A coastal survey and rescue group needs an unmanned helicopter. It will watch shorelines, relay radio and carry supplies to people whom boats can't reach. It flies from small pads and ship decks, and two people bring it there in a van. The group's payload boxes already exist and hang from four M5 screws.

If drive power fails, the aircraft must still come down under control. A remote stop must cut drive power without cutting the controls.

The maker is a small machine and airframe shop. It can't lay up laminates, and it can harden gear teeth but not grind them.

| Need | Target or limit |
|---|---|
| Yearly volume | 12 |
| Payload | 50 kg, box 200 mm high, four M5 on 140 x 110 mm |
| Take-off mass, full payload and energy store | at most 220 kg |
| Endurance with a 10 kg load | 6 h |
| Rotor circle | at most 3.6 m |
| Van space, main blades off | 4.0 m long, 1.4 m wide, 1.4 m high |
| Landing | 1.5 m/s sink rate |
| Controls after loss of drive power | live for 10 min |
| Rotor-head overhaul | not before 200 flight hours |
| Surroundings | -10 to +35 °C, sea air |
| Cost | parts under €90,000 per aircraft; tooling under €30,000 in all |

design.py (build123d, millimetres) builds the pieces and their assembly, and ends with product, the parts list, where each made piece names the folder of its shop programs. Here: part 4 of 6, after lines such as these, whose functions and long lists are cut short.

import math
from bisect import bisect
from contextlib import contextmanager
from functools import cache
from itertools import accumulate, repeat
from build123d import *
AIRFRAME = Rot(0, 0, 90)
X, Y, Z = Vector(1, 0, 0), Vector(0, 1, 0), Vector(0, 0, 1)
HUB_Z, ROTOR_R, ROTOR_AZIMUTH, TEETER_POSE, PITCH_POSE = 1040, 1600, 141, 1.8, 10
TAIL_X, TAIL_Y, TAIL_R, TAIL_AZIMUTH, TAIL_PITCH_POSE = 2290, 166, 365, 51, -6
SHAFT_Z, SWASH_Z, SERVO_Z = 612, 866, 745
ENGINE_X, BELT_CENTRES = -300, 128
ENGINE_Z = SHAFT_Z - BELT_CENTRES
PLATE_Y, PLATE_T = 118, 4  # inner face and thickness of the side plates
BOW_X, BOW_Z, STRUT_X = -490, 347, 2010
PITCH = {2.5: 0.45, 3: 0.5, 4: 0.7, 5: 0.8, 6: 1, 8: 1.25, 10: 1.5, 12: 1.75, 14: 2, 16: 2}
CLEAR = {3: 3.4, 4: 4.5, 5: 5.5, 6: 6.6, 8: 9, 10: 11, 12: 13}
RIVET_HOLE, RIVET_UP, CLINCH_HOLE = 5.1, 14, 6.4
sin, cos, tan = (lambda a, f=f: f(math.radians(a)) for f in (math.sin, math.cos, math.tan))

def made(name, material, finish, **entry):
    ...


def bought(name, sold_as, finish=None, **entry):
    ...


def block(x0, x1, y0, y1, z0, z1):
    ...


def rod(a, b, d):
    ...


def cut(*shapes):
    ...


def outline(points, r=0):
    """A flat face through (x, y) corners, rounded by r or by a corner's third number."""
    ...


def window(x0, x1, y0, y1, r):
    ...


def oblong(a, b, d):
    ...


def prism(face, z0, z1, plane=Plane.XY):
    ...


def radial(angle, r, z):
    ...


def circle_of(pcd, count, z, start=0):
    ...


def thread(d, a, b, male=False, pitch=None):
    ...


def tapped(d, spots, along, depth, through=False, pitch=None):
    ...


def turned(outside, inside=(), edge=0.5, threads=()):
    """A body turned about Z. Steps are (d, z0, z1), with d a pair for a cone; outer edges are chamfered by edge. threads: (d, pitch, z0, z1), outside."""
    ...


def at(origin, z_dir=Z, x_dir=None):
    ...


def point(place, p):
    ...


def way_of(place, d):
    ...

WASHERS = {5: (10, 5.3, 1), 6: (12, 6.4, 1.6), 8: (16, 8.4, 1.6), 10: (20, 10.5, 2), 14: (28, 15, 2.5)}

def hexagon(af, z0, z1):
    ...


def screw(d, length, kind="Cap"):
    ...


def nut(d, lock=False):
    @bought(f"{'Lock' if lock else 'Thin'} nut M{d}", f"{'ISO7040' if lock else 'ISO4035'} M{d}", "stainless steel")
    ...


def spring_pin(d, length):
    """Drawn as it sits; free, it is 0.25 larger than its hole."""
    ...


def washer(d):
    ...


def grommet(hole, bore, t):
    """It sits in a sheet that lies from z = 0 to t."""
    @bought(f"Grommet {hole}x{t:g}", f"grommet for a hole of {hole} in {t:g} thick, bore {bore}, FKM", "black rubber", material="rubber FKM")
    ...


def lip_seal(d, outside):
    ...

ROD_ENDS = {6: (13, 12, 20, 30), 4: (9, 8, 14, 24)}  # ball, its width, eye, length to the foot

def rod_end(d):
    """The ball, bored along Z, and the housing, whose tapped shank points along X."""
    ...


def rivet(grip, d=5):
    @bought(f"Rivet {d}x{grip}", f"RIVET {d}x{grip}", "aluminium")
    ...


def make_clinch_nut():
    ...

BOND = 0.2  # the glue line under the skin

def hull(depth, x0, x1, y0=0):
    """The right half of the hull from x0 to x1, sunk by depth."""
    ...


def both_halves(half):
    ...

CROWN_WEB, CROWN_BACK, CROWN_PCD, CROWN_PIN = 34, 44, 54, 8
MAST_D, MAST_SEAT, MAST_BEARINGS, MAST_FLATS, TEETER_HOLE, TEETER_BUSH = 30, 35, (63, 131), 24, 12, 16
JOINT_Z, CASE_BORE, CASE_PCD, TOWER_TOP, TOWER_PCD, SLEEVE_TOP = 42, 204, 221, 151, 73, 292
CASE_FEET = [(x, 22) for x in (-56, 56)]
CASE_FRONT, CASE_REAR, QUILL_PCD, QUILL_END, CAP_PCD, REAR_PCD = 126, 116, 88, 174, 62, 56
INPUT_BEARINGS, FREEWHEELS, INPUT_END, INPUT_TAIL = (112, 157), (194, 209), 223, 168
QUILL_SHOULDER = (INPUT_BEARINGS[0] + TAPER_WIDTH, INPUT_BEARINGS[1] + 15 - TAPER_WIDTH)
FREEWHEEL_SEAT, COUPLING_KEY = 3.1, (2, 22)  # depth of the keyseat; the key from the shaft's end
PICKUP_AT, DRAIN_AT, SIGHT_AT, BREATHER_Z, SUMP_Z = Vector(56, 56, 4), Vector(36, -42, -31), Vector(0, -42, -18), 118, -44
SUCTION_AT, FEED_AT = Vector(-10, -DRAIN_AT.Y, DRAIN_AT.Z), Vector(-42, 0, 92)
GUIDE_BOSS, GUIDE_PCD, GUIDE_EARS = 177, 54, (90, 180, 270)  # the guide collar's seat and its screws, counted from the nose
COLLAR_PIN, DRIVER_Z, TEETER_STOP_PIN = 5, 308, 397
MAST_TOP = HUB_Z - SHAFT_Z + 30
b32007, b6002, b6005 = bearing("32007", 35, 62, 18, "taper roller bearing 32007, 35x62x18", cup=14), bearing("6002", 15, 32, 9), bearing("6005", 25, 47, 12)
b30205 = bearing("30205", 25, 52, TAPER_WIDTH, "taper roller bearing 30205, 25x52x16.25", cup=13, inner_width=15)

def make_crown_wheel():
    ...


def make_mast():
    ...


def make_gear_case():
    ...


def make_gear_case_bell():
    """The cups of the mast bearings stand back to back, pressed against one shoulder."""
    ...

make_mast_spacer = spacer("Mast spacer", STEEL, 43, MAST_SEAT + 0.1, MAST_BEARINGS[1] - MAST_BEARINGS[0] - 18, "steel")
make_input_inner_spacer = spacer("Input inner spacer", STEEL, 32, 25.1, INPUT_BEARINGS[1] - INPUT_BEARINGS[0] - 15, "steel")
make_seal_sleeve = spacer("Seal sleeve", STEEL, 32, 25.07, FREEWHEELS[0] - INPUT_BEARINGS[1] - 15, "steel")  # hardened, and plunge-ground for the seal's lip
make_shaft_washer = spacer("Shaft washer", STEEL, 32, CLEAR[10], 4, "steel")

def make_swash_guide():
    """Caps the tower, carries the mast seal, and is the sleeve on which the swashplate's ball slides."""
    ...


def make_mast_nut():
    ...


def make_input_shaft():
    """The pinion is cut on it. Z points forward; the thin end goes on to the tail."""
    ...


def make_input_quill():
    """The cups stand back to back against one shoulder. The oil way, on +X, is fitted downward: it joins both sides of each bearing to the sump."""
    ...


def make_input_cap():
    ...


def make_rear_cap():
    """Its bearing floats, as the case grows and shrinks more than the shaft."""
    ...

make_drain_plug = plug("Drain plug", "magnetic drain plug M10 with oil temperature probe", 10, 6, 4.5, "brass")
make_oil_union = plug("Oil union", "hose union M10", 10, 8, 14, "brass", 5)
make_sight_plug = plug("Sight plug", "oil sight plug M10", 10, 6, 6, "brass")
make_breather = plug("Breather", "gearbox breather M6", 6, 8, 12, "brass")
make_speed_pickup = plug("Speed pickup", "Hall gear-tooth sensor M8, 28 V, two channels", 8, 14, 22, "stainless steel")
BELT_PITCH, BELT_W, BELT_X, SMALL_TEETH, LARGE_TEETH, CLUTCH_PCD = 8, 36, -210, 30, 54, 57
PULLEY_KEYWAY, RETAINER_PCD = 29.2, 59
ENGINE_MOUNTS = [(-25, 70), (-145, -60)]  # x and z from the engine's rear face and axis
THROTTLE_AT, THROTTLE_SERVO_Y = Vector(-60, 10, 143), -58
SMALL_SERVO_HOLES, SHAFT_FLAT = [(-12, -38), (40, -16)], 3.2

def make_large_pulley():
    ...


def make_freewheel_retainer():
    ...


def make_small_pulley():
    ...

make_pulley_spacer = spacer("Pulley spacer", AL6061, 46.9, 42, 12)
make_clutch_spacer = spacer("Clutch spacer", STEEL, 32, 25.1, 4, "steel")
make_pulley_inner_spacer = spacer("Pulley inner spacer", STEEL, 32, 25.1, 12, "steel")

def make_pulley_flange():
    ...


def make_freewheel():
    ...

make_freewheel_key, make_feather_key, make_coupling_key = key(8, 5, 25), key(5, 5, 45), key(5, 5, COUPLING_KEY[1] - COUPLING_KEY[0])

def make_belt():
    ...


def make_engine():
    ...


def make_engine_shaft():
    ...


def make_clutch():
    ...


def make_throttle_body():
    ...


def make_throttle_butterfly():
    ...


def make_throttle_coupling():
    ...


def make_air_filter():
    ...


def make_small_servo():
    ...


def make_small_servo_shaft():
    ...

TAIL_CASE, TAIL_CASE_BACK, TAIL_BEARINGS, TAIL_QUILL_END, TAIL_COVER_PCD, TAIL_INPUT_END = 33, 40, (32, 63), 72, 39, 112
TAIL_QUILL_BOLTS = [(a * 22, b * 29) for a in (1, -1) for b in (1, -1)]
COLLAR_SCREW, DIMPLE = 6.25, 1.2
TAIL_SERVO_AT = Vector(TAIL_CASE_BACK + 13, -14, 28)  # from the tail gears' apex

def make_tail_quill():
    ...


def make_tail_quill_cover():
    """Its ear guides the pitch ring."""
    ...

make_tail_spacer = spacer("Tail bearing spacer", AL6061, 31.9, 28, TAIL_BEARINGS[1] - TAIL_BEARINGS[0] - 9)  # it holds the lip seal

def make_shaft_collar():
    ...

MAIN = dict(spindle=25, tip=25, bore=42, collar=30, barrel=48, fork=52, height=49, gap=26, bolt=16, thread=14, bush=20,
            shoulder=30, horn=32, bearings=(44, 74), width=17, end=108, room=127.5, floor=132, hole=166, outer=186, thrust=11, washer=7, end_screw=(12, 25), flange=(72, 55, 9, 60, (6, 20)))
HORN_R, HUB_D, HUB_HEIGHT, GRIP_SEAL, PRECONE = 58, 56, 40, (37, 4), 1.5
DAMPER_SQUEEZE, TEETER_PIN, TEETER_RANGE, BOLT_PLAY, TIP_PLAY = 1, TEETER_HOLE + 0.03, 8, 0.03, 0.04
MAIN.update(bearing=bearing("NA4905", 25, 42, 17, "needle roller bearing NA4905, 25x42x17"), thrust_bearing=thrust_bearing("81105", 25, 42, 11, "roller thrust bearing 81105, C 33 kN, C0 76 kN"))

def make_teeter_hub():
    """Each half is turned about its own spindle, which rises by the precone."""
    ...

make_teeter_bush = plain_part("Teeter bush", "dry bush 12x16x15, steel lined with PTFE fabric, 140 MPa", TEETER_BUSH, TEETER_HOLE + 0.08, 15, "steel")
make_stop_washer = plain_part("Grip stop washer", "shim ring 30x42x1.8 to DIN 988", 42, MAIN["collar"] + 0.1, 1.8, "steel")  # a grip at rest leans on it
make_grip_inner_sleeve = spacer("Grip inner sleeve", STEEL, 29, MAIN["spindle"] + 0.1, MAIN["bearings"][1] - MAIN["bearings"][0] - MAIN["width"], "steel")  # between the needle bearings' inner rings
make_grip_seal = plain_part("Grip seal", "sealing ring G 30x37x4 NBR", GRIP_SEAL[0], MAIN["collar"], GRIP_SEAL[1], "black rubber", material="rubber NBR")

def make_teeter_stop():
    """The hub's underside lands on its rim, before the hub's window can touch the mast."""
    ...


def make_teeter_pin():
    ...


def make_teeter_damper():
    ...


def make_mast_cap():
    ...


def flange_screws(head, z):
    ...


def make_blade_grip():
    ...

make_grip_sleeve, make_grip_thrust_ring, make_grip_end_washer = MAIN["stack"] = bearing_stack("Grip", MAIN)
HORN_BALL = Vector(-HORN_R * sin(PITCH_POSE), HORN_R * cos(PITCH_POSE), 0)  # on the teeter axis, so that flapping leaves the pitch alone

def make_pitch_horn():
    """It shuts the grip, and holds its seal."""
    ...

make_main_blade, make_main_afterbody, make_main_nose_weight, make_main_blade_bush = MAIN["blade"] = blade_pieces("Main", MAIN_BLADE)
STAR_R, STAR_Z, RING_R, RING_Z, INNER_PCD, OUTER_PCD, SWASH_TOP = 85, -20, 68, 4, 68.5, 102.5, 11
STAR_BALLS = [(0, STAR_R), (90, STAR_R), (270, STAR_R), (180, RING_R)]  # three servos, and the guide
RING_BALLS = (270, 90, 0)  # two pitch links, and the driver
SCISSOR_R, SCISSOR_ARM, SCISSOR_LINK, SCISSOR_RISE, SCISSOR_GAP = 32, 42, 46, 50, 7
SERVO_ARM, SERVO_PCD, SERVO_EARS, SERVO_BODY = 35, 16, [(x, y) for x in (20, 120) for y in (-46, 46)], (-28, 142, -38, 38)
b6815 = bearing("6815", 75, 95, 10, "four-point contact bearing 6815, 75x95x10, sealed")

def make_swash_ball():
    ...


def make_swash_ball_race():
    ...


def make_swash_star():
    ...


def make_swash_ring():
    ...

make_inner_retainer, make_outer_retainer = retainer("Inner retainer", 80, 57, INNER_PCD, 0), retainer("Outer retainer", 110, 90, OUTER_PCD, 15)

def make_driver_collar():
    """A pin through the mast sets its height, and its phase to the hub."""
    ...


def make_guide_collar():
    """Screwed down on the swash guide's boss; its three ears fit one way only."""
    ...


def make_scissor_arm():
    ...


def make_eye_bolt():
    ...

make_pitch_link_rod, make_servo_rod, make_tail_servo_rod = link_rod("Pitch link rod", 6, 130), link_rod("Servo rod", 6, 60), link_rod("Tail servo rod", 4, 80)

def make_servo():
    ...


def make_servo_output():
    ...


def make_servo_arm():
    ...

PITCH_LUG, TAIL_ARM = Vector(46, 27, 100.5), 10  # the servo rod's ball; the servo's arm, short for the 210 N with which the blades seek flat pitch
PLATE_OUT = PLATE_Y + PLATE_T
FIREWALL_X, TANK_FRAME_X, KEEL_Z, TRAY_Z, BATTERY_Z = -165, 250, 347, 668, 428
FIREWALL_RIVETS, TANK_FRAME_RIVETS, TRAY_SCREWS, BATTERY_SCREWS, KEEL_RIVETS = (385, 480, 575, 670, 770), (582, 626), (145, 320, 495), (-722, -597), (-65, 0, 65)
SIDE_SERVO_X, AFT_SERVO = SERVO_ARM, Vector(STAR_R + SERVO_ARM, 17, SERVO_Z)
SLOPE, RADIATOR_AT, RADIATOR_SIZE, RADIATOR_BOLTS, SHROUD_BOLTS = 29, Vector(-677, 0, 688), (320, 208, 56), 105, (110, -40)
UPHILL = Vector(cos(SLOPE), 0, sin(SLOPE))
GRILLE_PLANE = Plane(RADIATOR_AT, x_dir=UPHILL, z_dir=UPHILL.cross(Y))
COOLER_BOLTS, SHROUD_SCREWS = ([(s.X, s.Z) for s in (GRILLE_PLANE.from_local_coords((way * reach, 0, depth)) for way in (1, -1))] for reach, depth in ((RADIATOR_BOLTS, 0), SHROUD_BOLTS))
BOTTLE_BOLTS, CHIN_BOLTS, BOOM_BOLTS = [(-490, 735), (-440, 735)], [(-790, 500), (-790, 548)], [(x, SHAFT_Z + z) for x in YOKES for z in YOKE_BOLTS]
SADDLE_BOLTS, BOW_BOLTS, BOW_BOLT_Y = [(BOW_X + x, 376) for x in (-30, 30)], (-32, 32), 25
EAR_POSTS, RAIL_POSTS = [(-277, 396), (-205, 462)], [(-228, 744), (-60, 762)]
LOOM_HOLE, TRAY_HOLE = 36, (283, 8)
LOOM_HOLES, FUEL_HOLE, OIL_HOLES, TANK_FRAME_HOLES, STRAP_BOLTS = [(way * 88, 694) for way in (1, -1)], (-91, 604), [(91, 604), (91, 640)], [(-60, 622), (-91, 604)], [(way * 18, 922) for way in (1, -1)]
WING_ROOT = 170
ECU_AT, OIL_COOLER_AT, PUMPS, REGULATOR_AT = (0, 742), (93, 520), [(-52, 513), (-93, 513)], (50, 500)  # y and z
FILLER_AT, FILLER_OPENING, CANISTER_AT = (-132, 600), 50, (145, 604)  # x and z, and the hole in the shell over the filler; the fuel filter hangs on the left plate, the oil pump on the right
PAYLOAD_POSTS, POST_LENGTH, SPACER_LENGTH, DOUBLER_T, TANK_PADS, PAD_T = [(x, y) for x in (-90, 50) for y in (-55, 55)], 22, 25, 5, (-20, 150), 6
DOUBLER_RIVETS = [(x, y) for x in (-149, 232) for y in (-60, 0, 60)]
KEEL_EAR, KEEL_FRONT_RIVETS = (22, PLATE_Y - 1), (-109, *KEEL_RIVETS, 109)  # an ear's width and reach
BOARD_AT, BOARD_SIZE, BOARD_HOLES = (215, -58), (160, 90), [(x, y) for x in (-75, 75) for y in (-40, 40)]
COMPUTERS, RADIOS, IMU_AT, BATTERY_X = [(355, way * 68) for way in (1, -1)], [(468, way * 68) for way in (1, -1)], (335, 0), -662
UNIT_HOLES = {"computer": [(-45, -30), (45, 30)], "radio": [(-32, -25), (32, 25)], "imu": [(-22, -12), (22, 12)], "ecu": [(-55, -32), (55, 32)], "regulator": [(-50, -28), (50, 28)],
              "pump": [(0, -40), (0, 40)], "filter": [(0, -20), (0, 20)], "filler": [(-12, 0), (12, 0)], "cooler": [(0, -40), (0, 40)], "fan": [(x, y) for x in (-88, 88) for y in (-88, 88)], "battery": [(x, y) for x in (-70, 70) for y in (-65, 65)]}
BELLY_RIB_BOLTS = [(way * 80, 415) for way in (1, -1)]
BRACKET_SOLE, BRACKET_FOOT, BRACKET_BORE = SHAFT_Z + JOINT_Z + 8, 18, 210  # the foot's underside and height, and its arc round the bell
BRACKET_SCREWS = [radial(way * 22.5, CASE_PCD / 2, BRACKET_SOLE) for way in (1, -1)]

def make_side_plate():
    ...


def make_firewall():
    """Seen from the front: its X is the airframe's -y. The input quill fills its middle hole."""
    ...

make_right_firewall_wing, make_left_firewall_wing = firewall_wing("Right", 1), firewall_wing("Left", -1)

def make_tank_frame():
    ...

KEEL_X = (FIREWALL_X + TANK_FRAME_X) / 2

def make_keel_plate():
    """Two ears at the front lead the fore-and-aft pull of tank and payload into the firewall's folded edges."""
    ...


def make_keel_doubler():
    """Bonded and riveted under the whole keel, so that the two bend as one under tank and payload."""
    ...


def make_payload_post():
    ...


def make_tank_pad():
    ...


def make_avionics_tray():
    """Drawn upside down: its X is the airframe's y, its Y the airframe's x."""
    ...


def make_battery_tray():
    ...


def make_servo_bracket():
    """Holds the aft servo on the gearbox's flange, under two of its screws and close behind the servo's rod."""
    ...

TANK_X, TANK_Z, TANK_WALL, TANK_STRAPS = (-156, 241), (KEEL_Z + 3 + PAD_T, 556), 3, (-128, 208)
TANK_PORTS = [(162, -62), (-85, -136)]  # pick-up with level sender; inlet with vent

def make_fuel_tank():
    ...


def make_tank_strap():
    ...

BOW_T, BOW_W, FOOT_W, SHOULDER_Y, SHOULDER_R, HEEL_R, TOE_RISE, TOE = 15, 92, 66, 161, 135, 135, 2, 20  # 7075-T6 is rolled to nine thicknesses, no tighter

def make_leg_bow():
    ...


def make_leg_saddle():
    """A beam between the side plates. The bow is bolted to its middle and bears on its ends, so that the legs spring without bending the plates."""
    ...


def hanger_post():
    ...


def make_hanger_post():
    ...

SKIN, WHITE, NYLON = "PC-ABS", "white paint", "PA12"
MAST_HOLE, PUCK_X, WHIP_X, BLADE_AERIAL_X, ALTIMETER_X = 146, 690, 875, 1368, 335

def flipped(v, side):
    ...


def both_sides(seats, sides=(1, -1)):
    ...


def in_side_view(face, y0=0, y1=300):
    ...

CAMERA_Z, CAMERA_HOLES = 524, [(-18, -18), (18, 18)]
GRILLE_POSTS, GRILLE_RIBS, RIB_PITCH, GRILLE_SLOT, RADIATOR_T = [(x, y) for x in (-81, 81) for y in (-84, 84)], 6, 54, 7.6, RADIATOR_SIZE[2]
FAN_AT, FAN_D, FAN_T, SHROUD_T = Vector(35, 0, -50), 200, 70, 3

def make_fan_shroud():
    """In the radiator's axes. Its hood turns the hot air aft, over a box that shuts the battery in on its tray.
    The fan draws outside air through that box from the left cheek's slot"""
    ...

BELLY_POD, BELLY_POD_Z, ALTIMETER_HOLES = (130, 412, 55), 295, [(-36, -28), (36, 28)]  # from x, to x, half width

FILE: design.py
@made("Belly fairing", NYLON, WHITE)
def make_belly_fairing():
    def body(depth):
        front, rear, half = BELLY_POD
        return in_side_view(outline([(front + 8 * depth, 330), (front + 110, BELLY_POD_Z + depth, 60), (rear - 10 - depth, BELLY_POD_Z + depth, 8 - depth), (rear + 14 - depth, 420), (front + 8 * depth, 420)]), depth - half, half - depth)
    with BuildPart() as p:
        add(max((body(0) - body(2.5) - both_halves(hull(-BOND, 100, 450))).solids(), key=lambda s: s.volume))
        cut(*(rod((ALTIMETER_X + x, y, BELLY_POD_Z), (ALTIMETER_X + x, y, BELLY_POD_Z + 3), CLEAR[4]) for x, y in ALTIMETER_HOLES))
    return p.part

# ---------------------------------------------------------------- bought equipment
def unit(name, sold_as, kind, size, grams, finish="black anodised aluminium", socket=(0, 0)):
    """A box that is screwed down from below, with its keyed socket on top."""
    @bought(name, sold_as, finish, grams=grams)
    def make():
        with BuildPart() as p:
            add(prism(window(-size[0] / 2, size[0] / 2, -size[1] / 2, size[1] / 2, 5), 0, size[2]))
            chamfer(p.edges().group_by(Axis.Z)[-1], 2)
            add(rod((*socket, size[2]), (*socket, size[2] + SOCKET), 20))
            tapped(4, [(x, y, 0) for x, y in UNIT_HOLES[kind]], Z, 10)
        return p.part
    make.socket = Vector(*socket, size[2] + SOCKET)
    return make


SOCKET = 10
make_flight_computer = unit("Flight computer", "flight computer with air data, GNSS receiver and CAN, 24 V 0.5 A", "computer", (106, 80, 36), 420)
make_radio = unit("Radio", "data link radio, 24 V 1 A, with flight termination output", "radio", (82, 70, 26), 260, "grey anodised aluminium")
make_inertial_unit = unit("Inertial unit", "inertial measurement unit with compass, 24 V 0.1 A", "imu", (60, 40, 26), 110, "red anodised aluminium")
make_engine_controller = unit("Engine controller", "engine control unit with two ignition coils, 24 V 4 A, IP67", "ecu", (130, 84, 30), 850)
make_regulator = unit("Regulator", "rectifier and regulator, 28 V 1.2 kW", "regulator", (120, 76, 36), 750, "aluminium")
make_fuel_filler = unit("Fuel filler", "dry-break filler with vent port", "filler", (40, 32, 30), 90)


BATTERY_SIZE, CORES_APART = (170, 160, 96), 14
BATTERY_POSTS = {"starter": Vector(93, -66, 14), "bus": Vector(93, -66, 70), "key": Vector(93, -30, 84)}  # the middle of each pair of terminals, and the relay's socket


@bought("Battery", "LiFePO4 starter battery 25.6 V 20 Ah with protection, thermistor, remote master relay, 80 A bus fuse and 150 A starter fuse", "black plastic", grams=5200)
def make_battery():
    length, width, height = BATTERY_SIZE
    with BuildPart() as p:
        add(prism(window(-length / 2, length / 2, -width / 2, width / 2, 5), 0, height))
        chamfer(p.edges().group_by(Axis.Z)[-1], 2)
        posts = [BATTERY_POSTS["key"], *(BATTERY_POSTS[pair] + Y * (way * CORES_APART / 2) for pair in ("starter", "bus") for way in (1, -1))]
        add([rod(spot - X * 12, spot, 12) for spot in posts])
        tapped(4, [(x, y, 0) for x, y in UNIT_HOLES["battery"]], Z, 10)
    return p.part


def canister(name, sold_as, kind, d, length, grams):
    @bought(name, sold_as, "aluminium", grams=grams)
    def make():
        with BuildPart() as p:
            add([block(-9, 9, 8 - length / 2, length / 2 - 8, 0, 12), rod((0, -length / 2, d / 2 + 9), (0, length / 2, d / 2 + 9), d), rod((0, -length / 2 - 12, d / 2 + 9), (0, length / 2 + 12, d / 2 + 9), 8)])
            tapped(4, [(x, y, 0) for x, y in UNIT_HOLES[kind]], Z, 9)
        return p.part
    make.spigot = Vector(0, length / 2 + 12, d / 2 + 9)
    return make


make_fuel_pump = canister("Fuel pump", "returnless fuel pump 24 V 2 A, with 3 bar regulator and check valve", "pump", 36, 112, 330)
make_fuel_filter = canister("Fuel filter", "fuel filter 10 micron", "filter", 36, 70, 120)
make_oil_pump = canister("Oil pump", "gear oil pump 24 V 1.7 A, 2 l/min, with strainer and relief valve", "pump", 36, 112, 420)
COOLER_SIZE, RADIATOR_SPIGOT = (38, 100, 60), Vector(RADIATOR_SIZE[0] / 2 + 14, 22, 0)
COOLER_OIL, COOLER_WATER = [Vector(2, 60, z) for z in (27, 50)], [Vector(6, y, 70) for y in (-26, 0)]  # the spigots' ends


@bought("Oil cooler", "brazed plate cooler, gearbox oil to coolant, 1 kW, filled", "aluminium", grams=520)
def make_oil_cooler():
    with BuildPart() as p:
        add(prism(window(-COOLER_SIZE[0] / 2, COOLER_SIZE[0] / 2, -COOLER_SIZE[1] / 2, COOLER_SIZE[1] / 2, 6), 0, COOLER_SIZE[2]))
        add([*(rod(spot - Y * 11, spot, 10) for spot in COOLER_OIL), *(rod(spot - Z * 11, spot, 12) for spot in COOLER_WATER)])
        tapped(4, [(x, y, 0) for x, y in UNIT_HOLES["cooler"]], Z, 10)
    return p.part


@bought("Radiator", "aluminium radiator 320x208x56, 25 kW, filled", "black paint", grams=4200)
def make_radiator():
    """X runs uphill. Its core is drawn as a block."""
    with BuildPart() as p:
        Box(*RADIATOR_SIZE)
        add([rod((way * RADIATOR_BOLTS, -PLATE_Y, 0), (way * RADIATOR_BOLTS, PLATE_Y, 0), 16) for way in (1, -1)])
        add([rod(spot - X * 15, spot, 20) for spot in (flipped(RADIATOR_SPIGOT, side) for side in (1, -1))])
        for side in (1, -1):
            tapped(6, [(way * RADIATOR_BOLTS, side * PLATE_Y, 0) for way in (1, -1)], Y * -side, 14)
        tapped(4, [(x, y, RADIATOR_T / 2) for x, y in GRILLE_POSTS], -Z, 11)
    return p.part


FAN_SOCKET = Vector(FAN_D / 2 + 8, -30, 52)


@bought("Cooling fan", "brushless axial fan 200x70, 24 V 14 A, 1840 m3/h at 450 Pa, CAN", "black plastic", grams=1900)
def make_cooling_fan():
    """Its impeller is drawn as one with its frame."""
    with BuildPart() as p:
        add([prism(window(-FAN_D / 2 - 2, FAN_D / 2 + 2, -FAN_D / 2 - 2, FAN_D / 2 + 2, 8), 0, 10), rod((0, 0, 0), Z * FAN_T, FAN_D), rod(FAN_SOCKET - X * 22, FAN_SOCKET, 16)])
        cut(rod((0, 0, 0), Z * FAN_T, FAN_D - 8))
        add([rod(Z * 8, Z * FAN_T, 84), *(Rot(0, 0, 360 * k / 7) * Pos(0, 0, FAN_T / 2) * Rot(40, 0, 0) * block(34, FAN_D / 2 - 3, -20, 20, -1, 1) for k in range(7))])
        tapped(4, [(x, y, 0) for x, y in UNIT_HOLES["fan"]], Z, 10, through=True)
    return p.part


def bottle(name, sold_as, grams):
    @bought(name, sold_as, "aluminium", grams=grams)
    def make():
        with BuildPart() as p:
            add([prism(window(-38, 38, -40, 40, 10), 0, 62), rod((0, 40, 34), (0, 52, 34), 32), rod((0, -40, 20), (0, -50, 20), 8)])
            tapped(6, [(way * 25, 0, 0) for way in (1, -1)], Z, 14)
        return p.part
    return make


make_header_tank, make_oil_tank = bottle("Header tank", "coolant header tank 0.3 l with pressure cap, filled", 480), bottle("Oil tank", "oil tank 0.3 l with sight glass, filled", 440)


def tank_fitting(name, sold_as, reach, grams):
    @bought(name, sold_as, "black anodised aluminium", grams=grams)
    def make():
        with BuildPart() as p:
            turned([(14.4, -reach, 0), (26, 0, 4), (18, 4, 12)])
        return p.part
    return make


make_fuel_pickup = tank_fitting("Fuel pickup", "fuel pick-up with level sender and drain", 192, 160)
make_tank_inlet = tank_fitting("Tank inlet", "tank inlet with roll-over vent valve", 22, 70)


@bought("Camera", "forward camera, 24 V 0.2 A", "black anodised aluminium", grams=180)
def make_camera():
    with BuildPart() as p:
        add([prism(window(-25, 25, -25, 25, 4), 0, 40), rod((0, 0, 40), (0, 0, 72), 34), rod((0, 0, 0), (0, 0, -12), 14)])
        tapped(4, [(y, z, 0) for y, z in CAMERA_HOLES], Z, 10)
    return p.part


@bought("Radar altimeter", "radar altimeter, 24 V 0.3 A", "black plastic", grams=300)
def make_radar_altimeter():
    with BuildPart() as p:
        add([prism(window(-45, 45, -38, 38, 6), 0, 20), rod((0, 0, 20), (0, 0, 28), 14)])
        tapped(4, [(x, y, 0) for x, y in ALTIMETER_HOLES], Z, 10)
    return p.part


BRANCH_PITCH = 17.5
BOARD_PLUGS = {"battery": (-58, -29), "regulator": (-34, -29), "stop": (62, -28),
               **{name: (BRANCH_PITCH * (k - 3.5), 32) for k, name in enumerate(("left servo", "aft servo", "right servo", "cooling", "small servos", "avionics", "lamps", "engine"))}}


@made("Power board", "FR4", "green")
def make_power_board():
    with BuildPart() as p:
        with BuildSketch():
            Rectangle(*BOARD_SIZE)
            with Locations(*BOARD_HOLES):
                Circle(1.6, mode=Mode.SUBTRACT)
        extrude(amount=1.6)
    return p.part


@bought("Standoff M3", "STANDOFF M3x8", "stainless steel")
def make_standoff():
    with BuildPart() as p:
        turned([(4.2, 0, 8)], [(3, 0, 8)], 0)
    return p.part


# ---------------------------------------------------------------- fittings on the skin
@bought("Navigation lamp", "LED navigation lamp 24 V 3 W, M8 stud", "#d8d2b4 chrome", grams=60)
def make_navigation_lamp():
    with BuildPart() as p:
        add(prism(oblong((-16, 0), (16, 0), 38), 0, 6))
        add(prism(oblong((-10, 0), (10, 0), 32), 6, 21))
        fillet(p.edges().group_by(Axis.Z)[-1], 14)
        add(rod((0, 0, 0), (0, 0, -12), 8))
        thread(8, (0, 0, 0), (0, 0, -12), True)
    return p.part


KEY_SWITCH = "key switch 24 V 5 A, two poles, off - on - run, with its key and tag, panel hole 19"

@bought("Key switch", KEY_SWITCH, "black plastic", grams=70)
def make_key_switch():
    with BuildPart() as p:
        turned([(19, -30, 0), (44, 0, 3), ((44, 34), 3, 7)], [(12.04, -14, 7)])
        thread(19, (0, 0, 0), (0, 0, -16), True, 1)
    return p.part


@bought("Key", KEY_SWITCH, "#2a2a2c plastic", grams=20)
def make_key():
    with BuildPart() as p:
        add([rod((0, 0, -14), (0, 0, 9), 12), prism(window(-11, 11, 8, 26, 6), -2, 2, Plane.YZ), prism(oblong((0, -4), (0, -60), 14), 17, 21)])
    return p.part


@bought("Switch nut", "panel nut M19x1", "brass")
def make_switch_nut():
    with BuildPart() as p:
        add(hexagon(24, 0, 3))
        cut(rod((0, 0, 0), (0, 0, 3), 19))
        thread(19, (0, 0, 0), (0, 0, 3), pitch=1)
    return p.part


def aerial(name, sold_as, steps, grams, stud=12, finish="white plastic"):
    @bought(name, sold_as, finish, grams=grams)
    def make():
        with BuildPart() as p:
            turned([(stud, -18, 0), *steps], edge=1)
            if stud in PITCH:
                thread(stud, (0, 0, 0), (0, 0, -18), True)
        return p.part
    return make


make_gnss_aerial = aerial("GNSS aerial", "GNSS aerial 82 mm, M12 stud", [(44, 0, 3), (82, 3, 14), ((82, 72), 14, 19), ((72, 40), 19, 23)], 140)
make_rod_aerial = aerial("Rod aerial", "rod aerial 2.4 GHz, M12 stud", [(30, 0, 8), ((30, 20), 8, 18), ((20, 17), 18, 150), ((17, 10), 150, 155)], 70)
make_whip_aerial = aerial("Whip aerial", "whip aerial 900 MHz, M8 stud", [(20, 0, 6), ((20, 8), 6, 14), (2.5, 14, 76)], 25, 8)
make_air_probe = aerial("Air probe", "outside air temperature probe, M8 stud", [(14, 0, 3), (5, 3, 30)], 20, 8, "stainless steel")


@bought("Strip aerial", "printed dipole aerial with coaxial socket", "green", grams=8)
def make_strip_aerial():
    with BuildPart() as p:
        add(block(-16, 16, -1, 1, 0, 50))
    return p.part

# ---------------------------------------------------------------- fitting together
PLACES, BODIES, JOINS, STEPS, JOINTS, STOPS, LOOPS, DRIVES = {}, {"airframe": []}, [], [[]], [], [], [], []
SIDES = {1: "right", -1: "left"}


def world(v):
    return [round(c, 4) for c in point(AIRFRAME, v)]


def lay(make, place, body="airframe", **joins):
    """One more copy; each of joins is a kind of join, with the copy or copies that it is joined to."""
    PLACES.setdefault(make.name, []).append(AIRFRAME * place)
    name = f"{make.name}-{len(PLACES[make.name])}"
    BODIES.setdefault(body, []).append(name)
    JOINS.extend([name, other, kind] for kind, others in joins.items() for other in ([others] if isinstance(others, str) else others))
    return name


def step(copies, *moves, **words):
    """A step of assembly; moves lead from its place outward."""
    if len(moves) == 1:
        words.update({"from": world(moves[0].normalized()), "travel": round(moves[0].length)})
    elif moves:
        words.update(path=[world(m) for m in moves])
    STEPS[-1].append({"put": copies, **words})
    return copies


def put(make, place, travel=0, body="airframe", **joins):
    """Puts one copy: travel is a vector, or a length along the copy's own Z."""
    return put_all(make, [place], travel, body, **joins)[0]


def put_all(make, places, travel, body="airframe", **joins):
    move = travel if isinstance(travel, Vector) else way_of(places[0], Z * travel)
    return step([lay(make, place, body, **joins) for place in places], *([move] if move.length else []))


@contextmanager
def group(name, *moves):
    STEPS.append([])
    yield
    steps = STEPS.pop()
    STEPS[-1].append({"group": name, "steps": steps})
    step([f"@{name}"], *moves)


def screws(d, length, frame, spots, up=Z, body="airframe", kind="Cap"):
    """Screws whose heads bear on spots of frame and face up."""
    return put_all(screw(d, length, kind), [frame * at(spot, up) for spot in spots], length + 4, body)


def set_screw(d, length, frame, tip, out, body):
    return screws(d, length, frame, [tip + out * length], out, body, "Set")


def rivets(grip, spots, up, d=5):
    put_all(rivet(grip, d), [at(spot, up) for spot in spots], grip + 6)


def put_bearing(rings, place, travel, turns_with, stands_in, shaft=None, seat=None):
    """Seats drawn to the ring's size are transition fits, in which the ring is clamped endwise; they are listed as pressed."""
    copies = [lay(rings[0], place, turns_with, press=shaft or []), lay(rings[1], place, stands_in, press=seat or [])]
    return step(copies, way_of(place, Z * travel))


def joint(name, kind, on, moves, spot, axis, span=None, **words):
    JOINTS.append({"name": name, "type": kind, "on": on, "moves": moves, "at": world(spot), "axis": world(axis), **({"range": span} if span else {}), **words})


def loop(first, second, spot, axis, **words):
    LOOPS.append({"between": [first, second], "at": world(spot), "axis": world(axis), **words})


def put_rod_end(d, end, toward, body):
    """A rod end with its nut; end is the ball's centre, its bolt's axis, and the body that it is bolted to."""
    (centre, axis, carrier), (ball, housing) = end, rod_end(d)
    put(nut(d), at(centre + toward * ROD_ENDS[d][3], toward), -3 * d, body)
    step([lay(housing, at(centre, axis - toward * axis.dot(toward), toward), body), lay(ball, at(centre, axis), carrier)], toward * (-2.5 * d))


def ball_bolt(d, end):
    centre, axis, carrier = end
    screws(d, {6: 20, 4: 16}[d], Location(), [centre + axis * (ROD_ENDS[d][1] / 2)], axis, carrier)


def link(name, d, make_rod, first, second, move):
    along = (second[0] - first[0]).normalized()
    with group(name, move):
        put(make_rod, at((first[0] + second[0] + along * make_rod.length) / 2, along), 0, name)
        put_rod_end(d, first, along, name)
        put_rod_end(d, second, -along, name)
    joint(name, "ball", first[2], name, first[0], along, [-60, 60])  # the eye turns freely about its bolt, and rocks 20 across it
    loop(name, second[2], second[0], along, type="ball")


APEX, SWASH = Pos(0, 0, SHAFT_Z), Pos(0, 0, SWASH_Z)
MAST, RING, HEAD = (Pos(0, 0, z) * Rot(0, 0, ROTOR_AZIMUTH) for z in (SHAFT_Z, SWASH_Z, HUB_Z))
INPUT, SPAN = APEX * at((0, 0, 0), -X, Z), at((0, 0, 0), X, Z)
TAIL_APEX = Pos(TAIL_X, 0, SHAFT_Z)
TAIL_OUT, TAIL_SPIN = TAIL_APEX * at((0, 0, 0), Y, Z), TAIL_APEX * at((0, 0, 0), Y, (-sin(TAIL_AZIMUTH), 0, cos(TAIL_AZIMUTH)))
up_by = lambda frame, z: frame * Pos(0, 0, z)
star_ball = lambda angle, r: (point(SWASH, radial(angle, r, STAR_Z)), radial(angle, 1, 0), "swash star")
ring_ball = lambda angle: (point(RING, radial(angle, RING_R, RING_Z)), way_of(RING, radial(angle, 1, 0)), "swash ring")


def fit_coupling_key(frame, z, shaft):
    put(make_coupling_key, frame * Pos(4.5, 0, z), Z * 10, "drive shaft", press=shaft)


def fit_gearbox():
    case = put(make_gear_case, APEX)
    with group("input quill", X * -310):
        quill = put(make_input_quill, INPUT * Rot(0, 0, 180))
        inner = put_bearing(b30205, INPUT * at(Z * QUILL_SHOULDER[0], -Z), 25, "drive shaft", "airframe", seat=quill)[:1]
        put(make_input_inner_spacer, up_by(INPUT, INPUT_BEARINGS[0] + 15), 55, "drive shaft")
        inner += put_bearing(b30205, up_by(INPUT, QUILL_SHOULDER[1]), 25, "drive shaft", "airframe", seat=quill)[:1]
        shaft = put(make_input_shaft, INPUT, -125, "drive shaft", press=inner)
        put(make_seal_sleeve, up_by(INPUT, INPUT_BEARINGS[1] + 15), 60, "drive shaft", glue=shaft)  # set in sealant, so that no oil passes under it
        with group("input cap", X * -60):
            put(lip_seal(32, 45), up_by(INPUT, QUILL_END - 1), -12, press=put(make_input_cap, INPUT))
        screws(4, 16, INPUT, circle_of(CAP_PCD, 4, QUILL_END + 8, 45))
        put(make_freewheel_key, INPUT * Pos(12.5 - FREEWHEEL_SEAT, 0, FREEWHEELS[0] + 1), Z * 12, "drive shaft", press=shaft)
    screws(6, 20, INPUT, circle_of(QUILL_PCD, 4, CASE_FRONT + 8, 45))
    rear = APEX * at((CASE_REAR, 0, 0), X, Z)
    put_bearing(b6002, up_by(rear, 2), 55, "drive shaft", "airframe", shaft)
    with group("rear cap", X * 65):
        put(lip_seal(15, 28), up_by(rear, 12), -28, press=put(make_rear_cap, rear))
    screws(5, 14, rear, circle_of(REAR_PCD, 4, 6, 45))
    fit_coupling_key(INPUT, COUPLING_KEY[0] - INPUT_TAIL, shaft)
    with group("mast tower", Z * 40):
        bell = put(make_gear_case_bell, APEX)
        inner = put_bearing(b32007, APEX * at(Z * (MAST_BEARINGS[0] + 18), -Z), 50, "mast", "airframe", seat=bell)[:1]
        put(make_mast_spacer, up_by(APEX, MAST_BEARINGS[0] + 18), 75, "mast")
        inner += put_bearing(b32007, up_by(APEX, MAST_BEARINGS[1]), 25, "mast", "airframe", seat=bell)[:1]
        with group("mast", Z * -430):
            pinned = [put(make_mast, MAST, 0, "mast", press=inner), put(make_crown_wheel, MAST, -15, "mast")]
            put_all(spring_pin(CROWN_PIN, 20), [MAST * Pos(spot) for spot in circle_of(CROWN_PCD, 3, CROWN_WEB + 1, 30)], -26, "mast", press=pinned)
            screws(8, 20, MAST, circle_of(CROWN_PCD, 6, CROWN_WEB), -Z, "mast")
        put(make_mast_nut, up_by(MAST, MAST_BEARINGS[1] + 18), 315, "mast")
        with group("swash guide", Z * 315):
            put(lip_seal(MAST_D, 47), up_by(APEX, 163), -25, press=put(make_swash_guide, APEX))
        screws(5, 20, APEX, circle_of(TOWER_PCD, 6, TOWER_TOP + 8, 30))
        put(make_breather, APEX * at((42, 0, BREATHER_Z), X), 12)
        put(make_oil_union, APEX * at(FEED_AT, -X), 12)
    screws(5, 16, APEX, circle_of(CASE_PCD, 8, JOINT_Z + 8, 22.5)[1:-1])  # the two aft ones go in with the servo bracket
    put(make_drain_plug, APEX * at(DRAIN_AT, -Y), 12)
    put(make_sight_plug, APEX * at(SIGHT_AT, -Y), 12)
    put(make_oil_union, APEX * at(SUCTION_AT, Y), 12)
    put(make_speed_pickup, APEX * at(PICKUP_AT, -Z), 18)
    joint("main rotor", "hinge", "airframe", "mast", MAST.position, Z)
    joint("drive shaft", "hinge", "airframe", "drive shaft", INPUT.position, X)


def fit_large_pulley():
    front = up_by(INPUT, FREEWHEELS[0] + 36)
    with group("large pulley", X * -45):
        pulley = put(make_large_pulley, up_by(INPUT, FREEWHEELS[0] - 4), 0, "drive shaft")
        put(make_freewheel_key, INPUT * Pos(PULLEY_KEYWAY - 5, 0, FREEWHEELS[0] + 2.5), 40, "drive shaft", glue=pulley)
        for z in FREEWHEELS:
            put(make_freewheel, up_by(INPUT, z), 45, "drive shaft", press=pulley)
        put(make_freewheel_retainer, front, 12, "drive shaft")
        screws(3, 8, front, circle_of(RETAINER_PCD, 4, 3, 45), Z, "drive shaft")
    put(make_shaft_washer, up_by(INPUT, FREEWHEELS[1] + 15), 15, "drive shaft")
    screws(10, 20, INPUT, [Z * (FREEWHEELS[1] + 19)], Z, "drive shaft")


def fit_engine():
    base = Pos(ENGINE_X, 0, ENGINE_Z)
    shaft, face = base * at((0, 0, 0), X, Z), BELT_X - ENGINE_X - 20
    copies = step([lay(make_engine, base), lay(make_engine_shaft, shaft, "engine shaft")])
    put(make_clutch, shaft, 115, "engine shaft")
    put(make_clutch_spacer, up_by(shaft, face), 45, "engine shaft")
    with group("small pulley", X * 45):
        pulley = put(make_small_pulley, up_by(shaft, face), 0, "engine shaft")
        put_bearing(b6005, up_by(shaft, face + 4), 42, "engine shaft", "engine shaft", seat=pulley)
        put(make_pulley_spacer, up_by(shaft, face + 16), 30, "engine shaft")
        put(make_pulley_inner_spacer, up_by(shaft, face + 16), 30, "engine shaft")
        put_bearing(b6005, up_by(shaft, face + 28), 18, "engine shaft", "engine shaft", seat=pulley)
    put(make_pulley_flange, up_by(shaft, face + 40), 8, "engine shaft")
    screws(5, 50, shaft, circle_of(CLUTCH_PCD, 6, face + 42), Z, "engine shaft")
    put(make_shaft_washer, up_by(shaft, face + 40), 15, "engine shaft")
    screws(10, 20, shaft, [Z * (face + 44)], Z, "engine shaft")
    joint("engine", "hinge", "airframe", "engine shaft", base.position, X)
    DRIVES.append({"joint": "main rotor", "by": copies, "rated": 300, "peak": 345, "speed": 6600})

    throttle = base * Pos(THROTTLE_AT)
    step([lay(make_throttle_body, throttle), lay(make_throttle_butterfly, throttle, "throttle")], Z * 15)
    screws(5, 16, throttle, [(way * 23, way * 21, -19) for way in (1, -1)])
    coupling, servo = throttle * at((0, THROTTLE_SERVO_Y + 3, 0), Y, Z), throttle * at((0, THROTTLE_SERVO_Y, 0), Y, X)
    put(make_throttle_coupling, coupling, -16, "throttle")
    copies = step([lay(make_small_servo, servo), lay(make_small_servo_shaft, up_by(coupling, -3), "throttle")], Y * -60)
    screws(3, 35, servo, [(x, -13, z) for x, z in SMALL_SERVO_HOLES], -Y)
    for z in (6, 18):
        set_screw(4, 5, coupling, Vector(SHAFT_FLAT, 0, z), X, "throttle")
    put(make_air_filter, up_by(throttle, 25), 20, clamp="Throttle body-1")
    joint("throttle", "hinge", "airframe", "throttle", throttle.position, Y, [0, 85])
    DRIVES.append({"joint": "throttle", "by": copies, "rated": 2.7, "peak": 5, "speed": 300})


def put_servo(name, frame):
    copies = step([lay(make_servo, frame), lay(make_servo_output, frame, f"{name} arm")], way_of(frame, Z * -30))
    DRIVES.append({"joint": name, "by": copies, "rated": 14, "peak": 28, "speed": 367})


def servo_screws(length, frame):
    screws(5, length, frame, [(x, y, -26) for x, y in SERVO_EARS], -Z)


def fit_servo_arm(name, frame, ball):
    """A swashplate servo's arm and rod."""
    arm = f"{name} arm"
    put(make_servo_arm, up_by(frame, 3), 10, arm)
    screws(4, 16, frame, circle_of(SERVO_PCD, 4, 11, 45), Z, arm)
    end = (point(frame, (-SERVO_ARM, 0, 17)), way_of(frame, Z), arm)
    joint(name, "hinge", "airframe", arm, frame.position, Y, [-43, 27])
    link(f"{name} rod", 6, make_servo_rod, end, ball, way_of(frame, Z * 20))
    ball_bolt(6, end)


def fit_side_servo(side, plate):
    name, frame = f"{SIDES[side]} servo", at((SIDE_SERVO_X, side * (PLATE_OUT - 20), SERVO_Z), Y * -side, X)
    put_all(make_clinch_nut, [frame * Pos(x, y, PLATE_T - 20) for x, y in SERVO_EARS], 8, press=plate)
    put_servo(name, frame)
    servo_screws(12, frame)
    fit_servo_arm(name, frame, star_ball(180 - side * 90, STAR_R))


def fit_aft_servo():
    name, frame = "aft servo", at(AFT_SERVO, -Y, X)
    put(make_servo_bracket, Location(), Z * 150)
    screws(5, 35, Pos(0, 0, BRACKET_FOOT), BRACKET_SCREWS)
    with group(name, Y * 130):
        put_servo(name, frame)
        fit_servo_arm(name, frame, star_ball(0, STAR_R))
    servo_screws(16, frame)


def fit_side_plate(side):
    plate = put(make_side_plate, at((0, PLATE_OUT if side > 0 else -PLATE_Y, 0), -Y, X))
    put_all(make_clinch_nut, [at((x, side * PLATE_Y, z), Y * -side) for x, z in EAR_POSTS + RAIL_POSTS], 8, press=plate)
    fit_side_servo(side, plate)
    put(make_oil_tank if side > 0 else make_header_tank, at((sum(x for x, _ in BOTTLE_BOLTS) / 2, side * PLATE_Y, BOTTLE_BOLTS[0][1]), Y * -side, X * side), 15)
    plate_screws(6, 16, BOTTLE_BOLTS, side)
    if side > 0:
        x, z = hanger_post()
        put(make_hanger_post, at((x, 0, z), Y), 15)
        screws(6, 16, Location(), [(x, PLATE_Y, z)], -Y)
        fit_unit(make_oil_pump, "pump", on_plate(1), PLATE_T)
    else:  # it is reached through the hole in the left centre shell
        fit_unit(make_fuel_filler, "filler", at((FILLER_AT[0], -PLATE_OUT, FILLER_AT[1]), -Y, X), PLATE_T)


def plate_screws(d, length, spots, side):
    screws(d, length, Location(), [(x, side * PLATE_OUT, z) for x, z in spots], Y * side)


def fit_engine_screws(side):
    spots = [(ENGINE_X + x, side * PLATE_OUT, ENGINE_Z + z) for x, z in ENGINE_MOUNTS]
    put_all(washer(10), [at(spot, Y * side) for spot in spots], 8)
    screws(10, 20, Pos(Y * (side * WASHERS[10][2])), spots, Y * side)


def plate_rivets(t, spots, side):
    rivets(PLATE_T + t, [(x, side * PLATE_OUT, z) for x, z in spots], Y * side)


def fit_unit(make, kind, frame, t):
    """A bought unit on a sheet t thick; frame lies on the sheet's face."""
    put(make, frame, 15)
    screws(4, 8 + 2 * (t > 1), frame, [(x, y, -t) for x, y in UNIT_HOLES[kind]], -Z)


FIREWALL, TANK_FRAME = at((FIREWALL_X, 0, 0), -X, -Y), at((TANK_FRAME_X, 0, 0), X, Y)
OIL_COOLER, FAN = FIREWALL * Pos(-OIL_COOLER_AT[0], OIL_COOLER_AT[1], 1), Location(GRILLE_PLANE) * at(FAN_AT, -Z, X)
on_tray = lambda spot: Pos(*spot, TRAY_Z)
on_plate = lambda side: at((CANISTER_AT[0], side * PLATE_Y, CANISTER_AT[1]), Y * -side, Z * side)


def fit_firewall():
    firewall = put(make_firewall, FIREWALL)
    put_all(make_clinch_nut, [at((FIREWALL_X, y, z), X) for y, z in STRAP_BOLTS], 8, press=firewall)
    put_all(grommet(LOOM_HOLE, 30, 1), [FIREWALL * Pos(*spot) for spot in LOOM_HOLES], 6, press=firewall)
    put_all(grommet(14, 8, 1), [FIREWALL * Pos(-y, z) for y, z in (FUEL_HOLE, *OIL_HOLES)], 6, press=firewall)
    fit_unit(make_engine_controller, "ecu", FIREWALL * Pos(*ECU_AT, 1), 1)
    fit_unit(make_oil_cooler, "cooler", OIL_COOLER, 1)


def fit_wing(make, side):
    """The firewall's rivets go through wing, side plate and firewall."""
    frame = at((FIREWALL_X - (side > 0), side * WING_ROOT, 0), X * side, Y * side)
    put(make, frame, Y * (side * 40))
    rivets(PLATE_T + 2, [(FIREWALL_X - RIVET_UP, side * (PLATE_OUT + 1), z) for z in FIREWALL_RIVETS], Y * side)


def fit_tank_frame():
    frame = put(make_tank_frame, TANK_FRAME)
    put_all(make_clinch_nut, [at((TANK_FRAME_X, y, z), -X) for y, z in BELLY_RIB_BOLTS], 8, press=frame)
    put_all(grommet(14, 8, 2), [TANK_FRAME * Pos(*spot) for spot in TANK_FRAME_HOLES], 6, press=frame)
    for make, kind, spot in ((make_regulator, "regulator", REGULATOR_AT), *((make_fuel_pump, "pump", spot) for spot in PUMPS)):
        fit_unit(make, kind, TANK_FRAME * Pos(*spot, 2), 2)


def fit_tray():
    tray = put(make_avionics_tray, at((0, 0, TRAY_Z), -Z, Y))
    for side in (1, -1):
        put_all(make_clinch_nut, [at((x, side * (PLATE_Y - 2), TRAY_Z - RIVET_UP), Y * -side) for x in TRAY_SCREWS], 8, press=tray)
    put(grommet(LOOM_HOLE, 30, 2), Pos(*TRAY_HOLE, TRAY_Z - 2), 6, press=tray)
    board = [Vector(BOARD_AT) + (x, y, TRAY_Z - 2) for x, y in BOARD_HOLES]
    put_all(make_standoff, [Pos(s) for s in board], -12, press=tray)
    put(make_power_board, Pos(*BOARD_AT, TRAY_Z + 6), 15)
    screws(3, 8, Pos(0, 0, 9.6), board)
    for make, kind, spots in ((make_flight_computer, "computer", COMPUTERS), (make_radio, "radio", RADIOS), (make_inertial_unit, "imu", [IMU_AT])):
        for spot in spots:
            fit_unit(make, kind, on_tray(spot), 2)


def fit_tank():
    with group("keel", Y * 215):
        keel = put(make_keel_plate, Pos(KEEL_X, 0, KEEL_Z))
        put(make_keel_doubler, Pos(0, 0, KEEL_Z - DOUBLER_T), -10, glue=keel)
        rivets(3 + DOUBLER_T, [(x, y, KEEL_Z + 3) for x, y in DOUBLER_RIVETS], Z)
        put_all(make_payload_post, [Pos(x, y, KEEL_Z - DOUBLER_T - POST_LENGTH) for x, y in PAYLOAD_POSTS], -10)
        screws(5, 16, Pos(0, 0, KEEL_Z + 3), PAYLOAD_POSTS)
        put_all(make_tank_pad, [Pos(x, 0, KEEL_Z + 3) for x in TANK_PADS], 10, glue=keel)
    rivets(4, [(FIREWALL_X - 1, y, KEEL_Z + RIVET_UP) for y in KEEL_FRONT_RIVETS], -X)
    rivets(5, [(TANK_FRAME_X + 2, y, KEEL_Z + RIVET_UP) for y in KEEL_RIVETS], X)
    with group("tank", Y * 310):
        tank = put(make_fuel_tank, Location())
        seals = put_all(grommet(22, 14, TANK_WALL), [Pos(*port, TANK_Z[1] - TANK_WALL) for port in TANK_PORTS], 8, press=tank)
        put(make_fuel_pickup, Pos(*TANK_PORTS[0], TANK_Z[1] + 2), 200, press=seals[0])
    step([lay(make_tank_strap, Pos(x, 0, 0), tie=tank) for x in TANK_STRAPS], in_place="tied")  # a cam buckle closes each


def fit_to_plate(side):
    """What the frames and units between the side plates are fastened with, on one side."""
    plate_screws(8, 20, SADDLE_BOLTS, side)
    plate_screws(6, 16, COOLER_BOLTS, side)
    plate_screws(4, 12, SHROUD_SCREWS, side)
    plate_screws(5, 10, [(x, BATTERY_Z + RIVET_UP) for x in BATTERY_SCREWS] + [(x, TRAY_Z - RIVET_UP) for x in TRAY_SCREWS], side)


def fit_chassis():
    fit_side_plate(-1)
    with group("firewall", Y * 250):
        fit_firewall()
    fit_wing(make_left_firewall_wing, -1)
    with group("main gearbox", X * 65, Y * 250):
        fit_gearbox()
    plate_screws(10, 20, [(x, SHAFT_Z + z) for x, z in CASE_FEET], -1)
    fit_unit(make_fuel_filter, "filter", on_plate(-1), PLATE_T)
    with group("tank frame", Y * 250):
        fit_tank_frame()
    plate_rivets(2, [(TANK_FRAME_X + RIVET_UP, z) for z in TANK_FRAME_RIVETS], -1)
    fit_tank()
    fit_large_pulley()
    with group("engine", X * -70, Y * 250):
        fit_engine()
    fit_engine_screws(-1)
    step([lay(make_belt, APEX * at((BELT_X, 0, 0), X, Y))], in_place="wound")  # the endless belt is slipped on with the engine raised in its slots
    put(make_leg_saddle, Pos(BOW_X, 0, BOW_Z), -50)
    with group("avionics", Y * 250):
        fit_tray()
    fit_aft_servo()
    with group("fan", Y * 250):
        fit_inserts(both_sides([(Vector(x, PLATE_Y, z), Y) for x, z in SHROUD_SCREWS]), put(make_fan_shroud, Location(GRILLE_PLANE)), 4, 0)
        put(make_cooling_fan, FAN, UPHILL * 230)
        screws(4, 12, FAN, [(x, y, -SHROUD_T) for x, y in UNIT_HOLES["fan"]], -Z)
    with group("battery", Z * -130):
        tray = put(make_battery_tray, at((0, 0, BATTERY_Z), Z, -Y))
        for side in (1, -1):
            put_all(make_clinch_nut, [at((x, side * (PLATE_Y - 2), BATTERY_Z + RIVET_UP), Y * -side) for x in BATTERY_SCREWS], 8, press=tray)
        fit_unit(make_battery, "battery", Pos(BATTERY_X, 0, BATTERY_Z + 2), 2)
    put(make_radiator, Location(GRILLE_PLANE), Y * 250)
    fit_to_plate(-1)
    with group("right side", Y * 80):
        fit_side_plate(1)
    fit_to_plate(1)
    plate_screws(10, 20, [(x, SHAFT_Z + z) for x, z in CASE_FEET], 1)
    fit_engine_screws(1)
    fit_wing(make_right_firewall_wing, 1)
    plate_rivets(2, [(TANK_FRAME_X + RIVET_UP, z) for z in TANK_FRAME_RIVETS], 1)
    put(make_tank_inlet, Pos(*TANK_PORTS[1], TANK_Z[1] + 2), 30, press=f"Grommet 22x{TANK_WALL}-2")
    bow = at((BOW_X, 0, BOW_Z - BOW_T), Z, Y)
    put(make_leg_bow, bow, -30)
    screws(8, 30, bow, [(way * BOW_BOLT_Y, x, 0) for way in (1, -1) for x in BOW_BOLTS], -Z)


def pin_to_mast(collar, z):
    put(spring_pin(COLLAR_PIN, 45), MAST * at((0, -22.5, z), Y), 50, "mast", press=[collar, "Mast-1"])


def fit_scissor(name, make_collar, end, rise, carrier):
    """Two hinged arms between a collar and a ball: they carry torque, and let the swashplate lift and tilt."""
    ball, out, _ = end
    frame = at((0, 0, ball.Z + rise), Z, out)
    hinge, across = point(frame, X * SCISSOR_R), way_of(frame, Y)
    reach, along = (ball - hinge).length, (ball - hinge).normalized()
    ahead = (SCISSOR_ARM ** 2 - SCISSOR_LINK ** 2 + reach ** 2) / (2 * reach)
    knee = hinge + along * ahead + (out - along * out.dot(along)).normalized() * math.sqrt(SCISSOR_ARM ** 2 - ahead ** 2)
    with group(name, Z * (HUB_Z + 90 - frame.position.Z)):
        collar = put(make_collar, frame, 0, carrier)
        arm = put(make_scissor_arm, at(hinge, across, knee - hinge), out * 25, f"{name} arm")
        put(spring_pin(6, 18), at(hinge - across * 9, across), 22, f"{name} arm", press=arm)
        with group(f"{name} link", out * 25):
            put(make_eye_bolt, at(knee, across, ball - knee), 0, f"{name} link")
            put_rod_end(6, end, (knee - ball).normalized(), f"{name} link")
        put(spring_pin(6, 18), at(knee - across * 9, across), 22, f"{name} arm", press=arm)
    if carrier == "mast":
        pin_to_mast(collar, DRIVER_Z)
    else:
        screws(4, 20, frame, [radial(angle, GUIDE_PCD / 2, 7) for angle in GUIDE_EARS])
    joint(f"{name} arm", "hinge", carrier, f"{name} arm", hinge, across, [-45, 45])
    joint(f"{name} knee", "hinge", f"{name} arm", f"{name} link", knee, across, [-55, 55])
    loop(f"{name} link", end[2], ball, out, type="ball")

def fit_swashplate():
    fit_scissor("guide", make_guide_collar, star_ball(*STAR_BALLS[3]), -SCISSOR_RISE, "airframe")
    with group("swashplate", Z * 240):
        star = put(make_swash_star, SWASH, 0, "swash star")
        step([lay(make_swash_ball, SWASH, "swash ball"), lay(make_swash_ball_race, SWASH, "swash star", press=star)], Z * 35)
        with group("swash ring", Z * 25):
            put_bearing(b6815, up_by(RING, 1), 15, "swash star", "swash ring", star, put(make_swash_ring, RING, 0, "swash ring"))
            put(make_outer_retainer, up_by(RING, SWASH_TOP), 8, "swash ring")
            screws(3, 8, RING, circle_of(OUTER_PCD, 6, SWASH_TOP + 2, 15), Z, "swash ring")
        put(make_inner_retainer, up_by(SWASH, SWASH_TOP), 12, "swash star")
        screws(3, 8, SWASH, circle_of(INNER_PCD, 6, SWASH_TOP + 2), Z, "swash star")
    for ball in STAR_BALLS:
        ball_bolt(6, star_ball(*ball))
    fit_scissor("driver", make_driver_collar, ring_ball(RING_BALLS[2]), SCISSOR_RISE, "mast")
    ball_bolt(6, ring_ball(RING_BALLS[2]))
    joint("collective", "slide", "airframe", "swash ball", SWASH.position, Z, [-12, 4])
    joint("cyclic", "ball", "swash ball", "swash star", SWASH.position, Z, [-8, 8])  # on the ground the flight computer keeps it within 6.5, and the hub off its stop
    joint("swash ring", "hinge", "swash star", "swash ring", SWASH.position, Z)


def fit_grip(head, make_horn, make_grip, frame, name, hub, carrier):
    """Horn and bearings are stacked on one spindle of the hub and packed with grease; the grip goes over them."""
    (first, second), (sleeve, ring, end_washer), (d, length) = head["bearings"], head["stack"], head["end_screw"]
    off = lambda z: head["end"] + 5 - z
    put_at = lambda make, z, body: put(make, up_by(frame, z), off(z), body)
    if head is MAIN:
        put_at(make_stop_washer, head["shoulder"], carrier)
        with group(f"{name} horn", way_of(frame, Z * off(head["horn"]))):
            put(make_grip_seal, up_by(frame, first - GRIP_SEAL[1] - 0.5), 8, name, press=put(make_horn, frame, 0, name))
    else:
        put(make_horn, frame, off(head["horn"]), name)
    put_bearing(head["bearing"], up_by(frame, first), off(first), carrier, name, hub)
    put_at(sleeve, first + head["width"], name)
    if head is MAIN:
        put_at(make_grip_inner_sleeve, first + head["width"], carrier)
    put_bearing(head["bearing"], up_by(frame, second), off(second), carrier, name, hub)
    put_at(ring, second + head["width"], name)
    z = head["end"] - head["thrust"]
    step([lay(make, up_by(frame, z), body) for make, body in zip(head["thrust_bearing"], (carrier, name))], way_of(frame, Z * off(z)))
    put_at(end_washer, head["end"], carrier)
    screws(d, length, frame, [Z * (head["end"] + head["washer"])], Z, carrier)
    put(make_grip, frame, head["room"] + 5 - first, name)
    d, length = head["flange"][4]
    for spot in flange_screws(head, first + head["flange"][2]):
        step([lay(screw(d, length), frame * Pos(spot), name)], way_of(frame, Z * (length + 2)), way_of(frame, Vector(spot.X, spot.Y) * 2))


def fit_blade(head, frame, name, make_bolt):
    d, half, (make_spar, make_afterbody, make_weight, make_bush) = head["thread"], head["height"] / 2, head["blade"]
    with group(name, way_of(frame, X * 60)):
        spar = put(make_spar, frame, 0, name)
        put(make_bush, frame * Pos(head["hole"], 0, -head["gap"] / 2), head["gap"] + 4, name, press=spar)
        put(make_weight, frame, -head["gap"], name, glue=spar)
        put(make_afterbody, frame, 2 * head["gap"], name, glue=spar)
    put(make_bolt, frame * Pos(head["hole"], 0, half), 2 * half + 26, name)
    for k, make in enumerate((washer(d), washer(d), nut(d, True))):
        put(make, frame * at((head["hole"], 0, -half - k * WASHERS[d][2]), -Z), 2 * d, name)


def blade_frames(hub, pitch, precone=0):
    return {letter: hub * Rot(0, 0, turn) * Rot(0, -precone, 0) * Rot(-pitch, 0, 0) for letter, turn in (("A", 0), ("B", 180))}


def fit_rotor_head():
    teeter = HEAD * Rot(0, -TEETER_POSE, 0)
    blades, pin = blade_frames(teeter, PITCH_POSE, PRECONE), HEAD * at((0, 0, 0), Y)
    stop = put(make_teeter_stop, up_by(MAST, TEETER_STOP_PIN), 75, "mast")
    pin_to_mast(stop, TEETER_STOP_PIN)
    with group("rotor head", Z * 60):
        hub = put(make_teeter_hub, teeter * SPAN, 0, "hub")
        for way in (1, -1):
            put(make_teeter_bush, teeter * at(Y * (way * (MAST_FLATS / 2 + 0.05)), Y * way), 20, "hub", press=hub)
    put(make_teeter_pin, pin, 80, "mast", press="Mast-1")
    put(washer(10), pin * at(Z * -28.3, -Z), 18, "mast")
    put(nut(10, True), pin * at(Z * -30.3, -Z), 16, "mast")
    for letter, frame in blades.items():
        fit_grip(MAIN, make_pitch_horn, make_blade_grip, frame * SPAN, f"blade {letter}", hub, "hub")
    damper = put(make_teeter_damper, up_by(HEAD, (HUB_HEIGHT - DAMPER_SQUEEZE) / 2), 12, "mast")
    put(make_mast_cap, up_by(MAST, MAST_TOP), 10, "mast")
    screws(6, 16, MAST, [Z * (MAST_TOP + 3)], Z, "mast")
    joint("teeter", "hinge", "mast", "hub", HEAD.position, way_of(HEAD, -Y), [way * TEETER_RANGE - TEETER_POSE for way in (-1, 1)], holds_by=[damper, hub])
    STOPS.extend({"joint": "teeter", "at": way * TEETER_RANGE - TEETER_POSE, "between": [hub, stop]} for way in (-1, 1))
    for (letter, frame), angle in zip(blades.items(), RING_BALLS):
        ends = ring_ball(angle), (point(frame * SPAN, HORN_BALL), way_of(frame, -X), f"blade {letter}")
        joint(f"pitch {letter}", "hinge", "hub", f"blade {letter}", HEAD.position, way_of(frame, -X), [-12 - PITCH_POSE, 24 - PITCH_POSE])  # collective -2 to 14, and cyclic on top
        link(f"pitch link {letter}", 6, make_pitch_link_rod, *ends, ends[0][1] * 40)
        for end in ends:
            ball_bolt(6, end)
    return blades


def fit_tail_quill(frame, make_shaft, shaft_frame, body):
    """No press force passes the balls: a tube backs the first bearing's inner ring while the quill is open, and the second goes on under a sleeve that bears on both its rings."""
    with group(f"{body} quill", way_of(frame, Z * 30)):
        quill = put(make_tail_quill, frame)
        inner = put_bearing(b6002, up_by(frame, TAIL_BEARINGS[0]), 45, body, "airframe", seat=quill)[:1]
        shaft = put(make_shaft, shaft_frame, -160, body, press=inner)
        with group(f"{body} seal", way_of(frame, Z * 145)):  # a thin sleeve guards its lip from the keyseat and the holes
            sleeve = put(make_tail_spacer, up_by(frame, TAIL_BEARINGS[0] + 9), glue=quill)  # set in sealant
            put(lip_seal(15, 28), up_by(frame, TAIL_BEARINGS[0] + 12), -14, press=sleeve)
        put_bearing(b6002, up_by(frame, TAIL_BEARINGS[1]), 125, body, "airframe", shaft, quill)
        put(make_tail_quill_cover, up_by(frame, TAIL_QUILL_END), 115)
        screws(3, 8, frame, circle_of(TAIL_COVER_PCD, 4, TAIL_QUILL_END + 2, 75))
        put(make_shaft_collar, up_by(shaft_frame, TAIL_QUILL_END), 115, body)
        set_screw(4, 6, shaft_frame, Vector(7.5 - DIMPLE, 0, TAIL_QUILL_END + COLLAR_SCREW), X, body)
    screws(4, 12, frame, [(a, b, TAIL_CASE + 6) for a, b in TAIL_QUILL_BOLTS])
    return shaft


TAIL_ROD_ENDS = [(point(TAIL_APEX, TAIL_SERVO_AT + (-TAIL_ARM, 0, 18)), Z, "tail servo arm"), (point(TAIL_OUT, PITCH_LUG), Z, "pitch ring")]
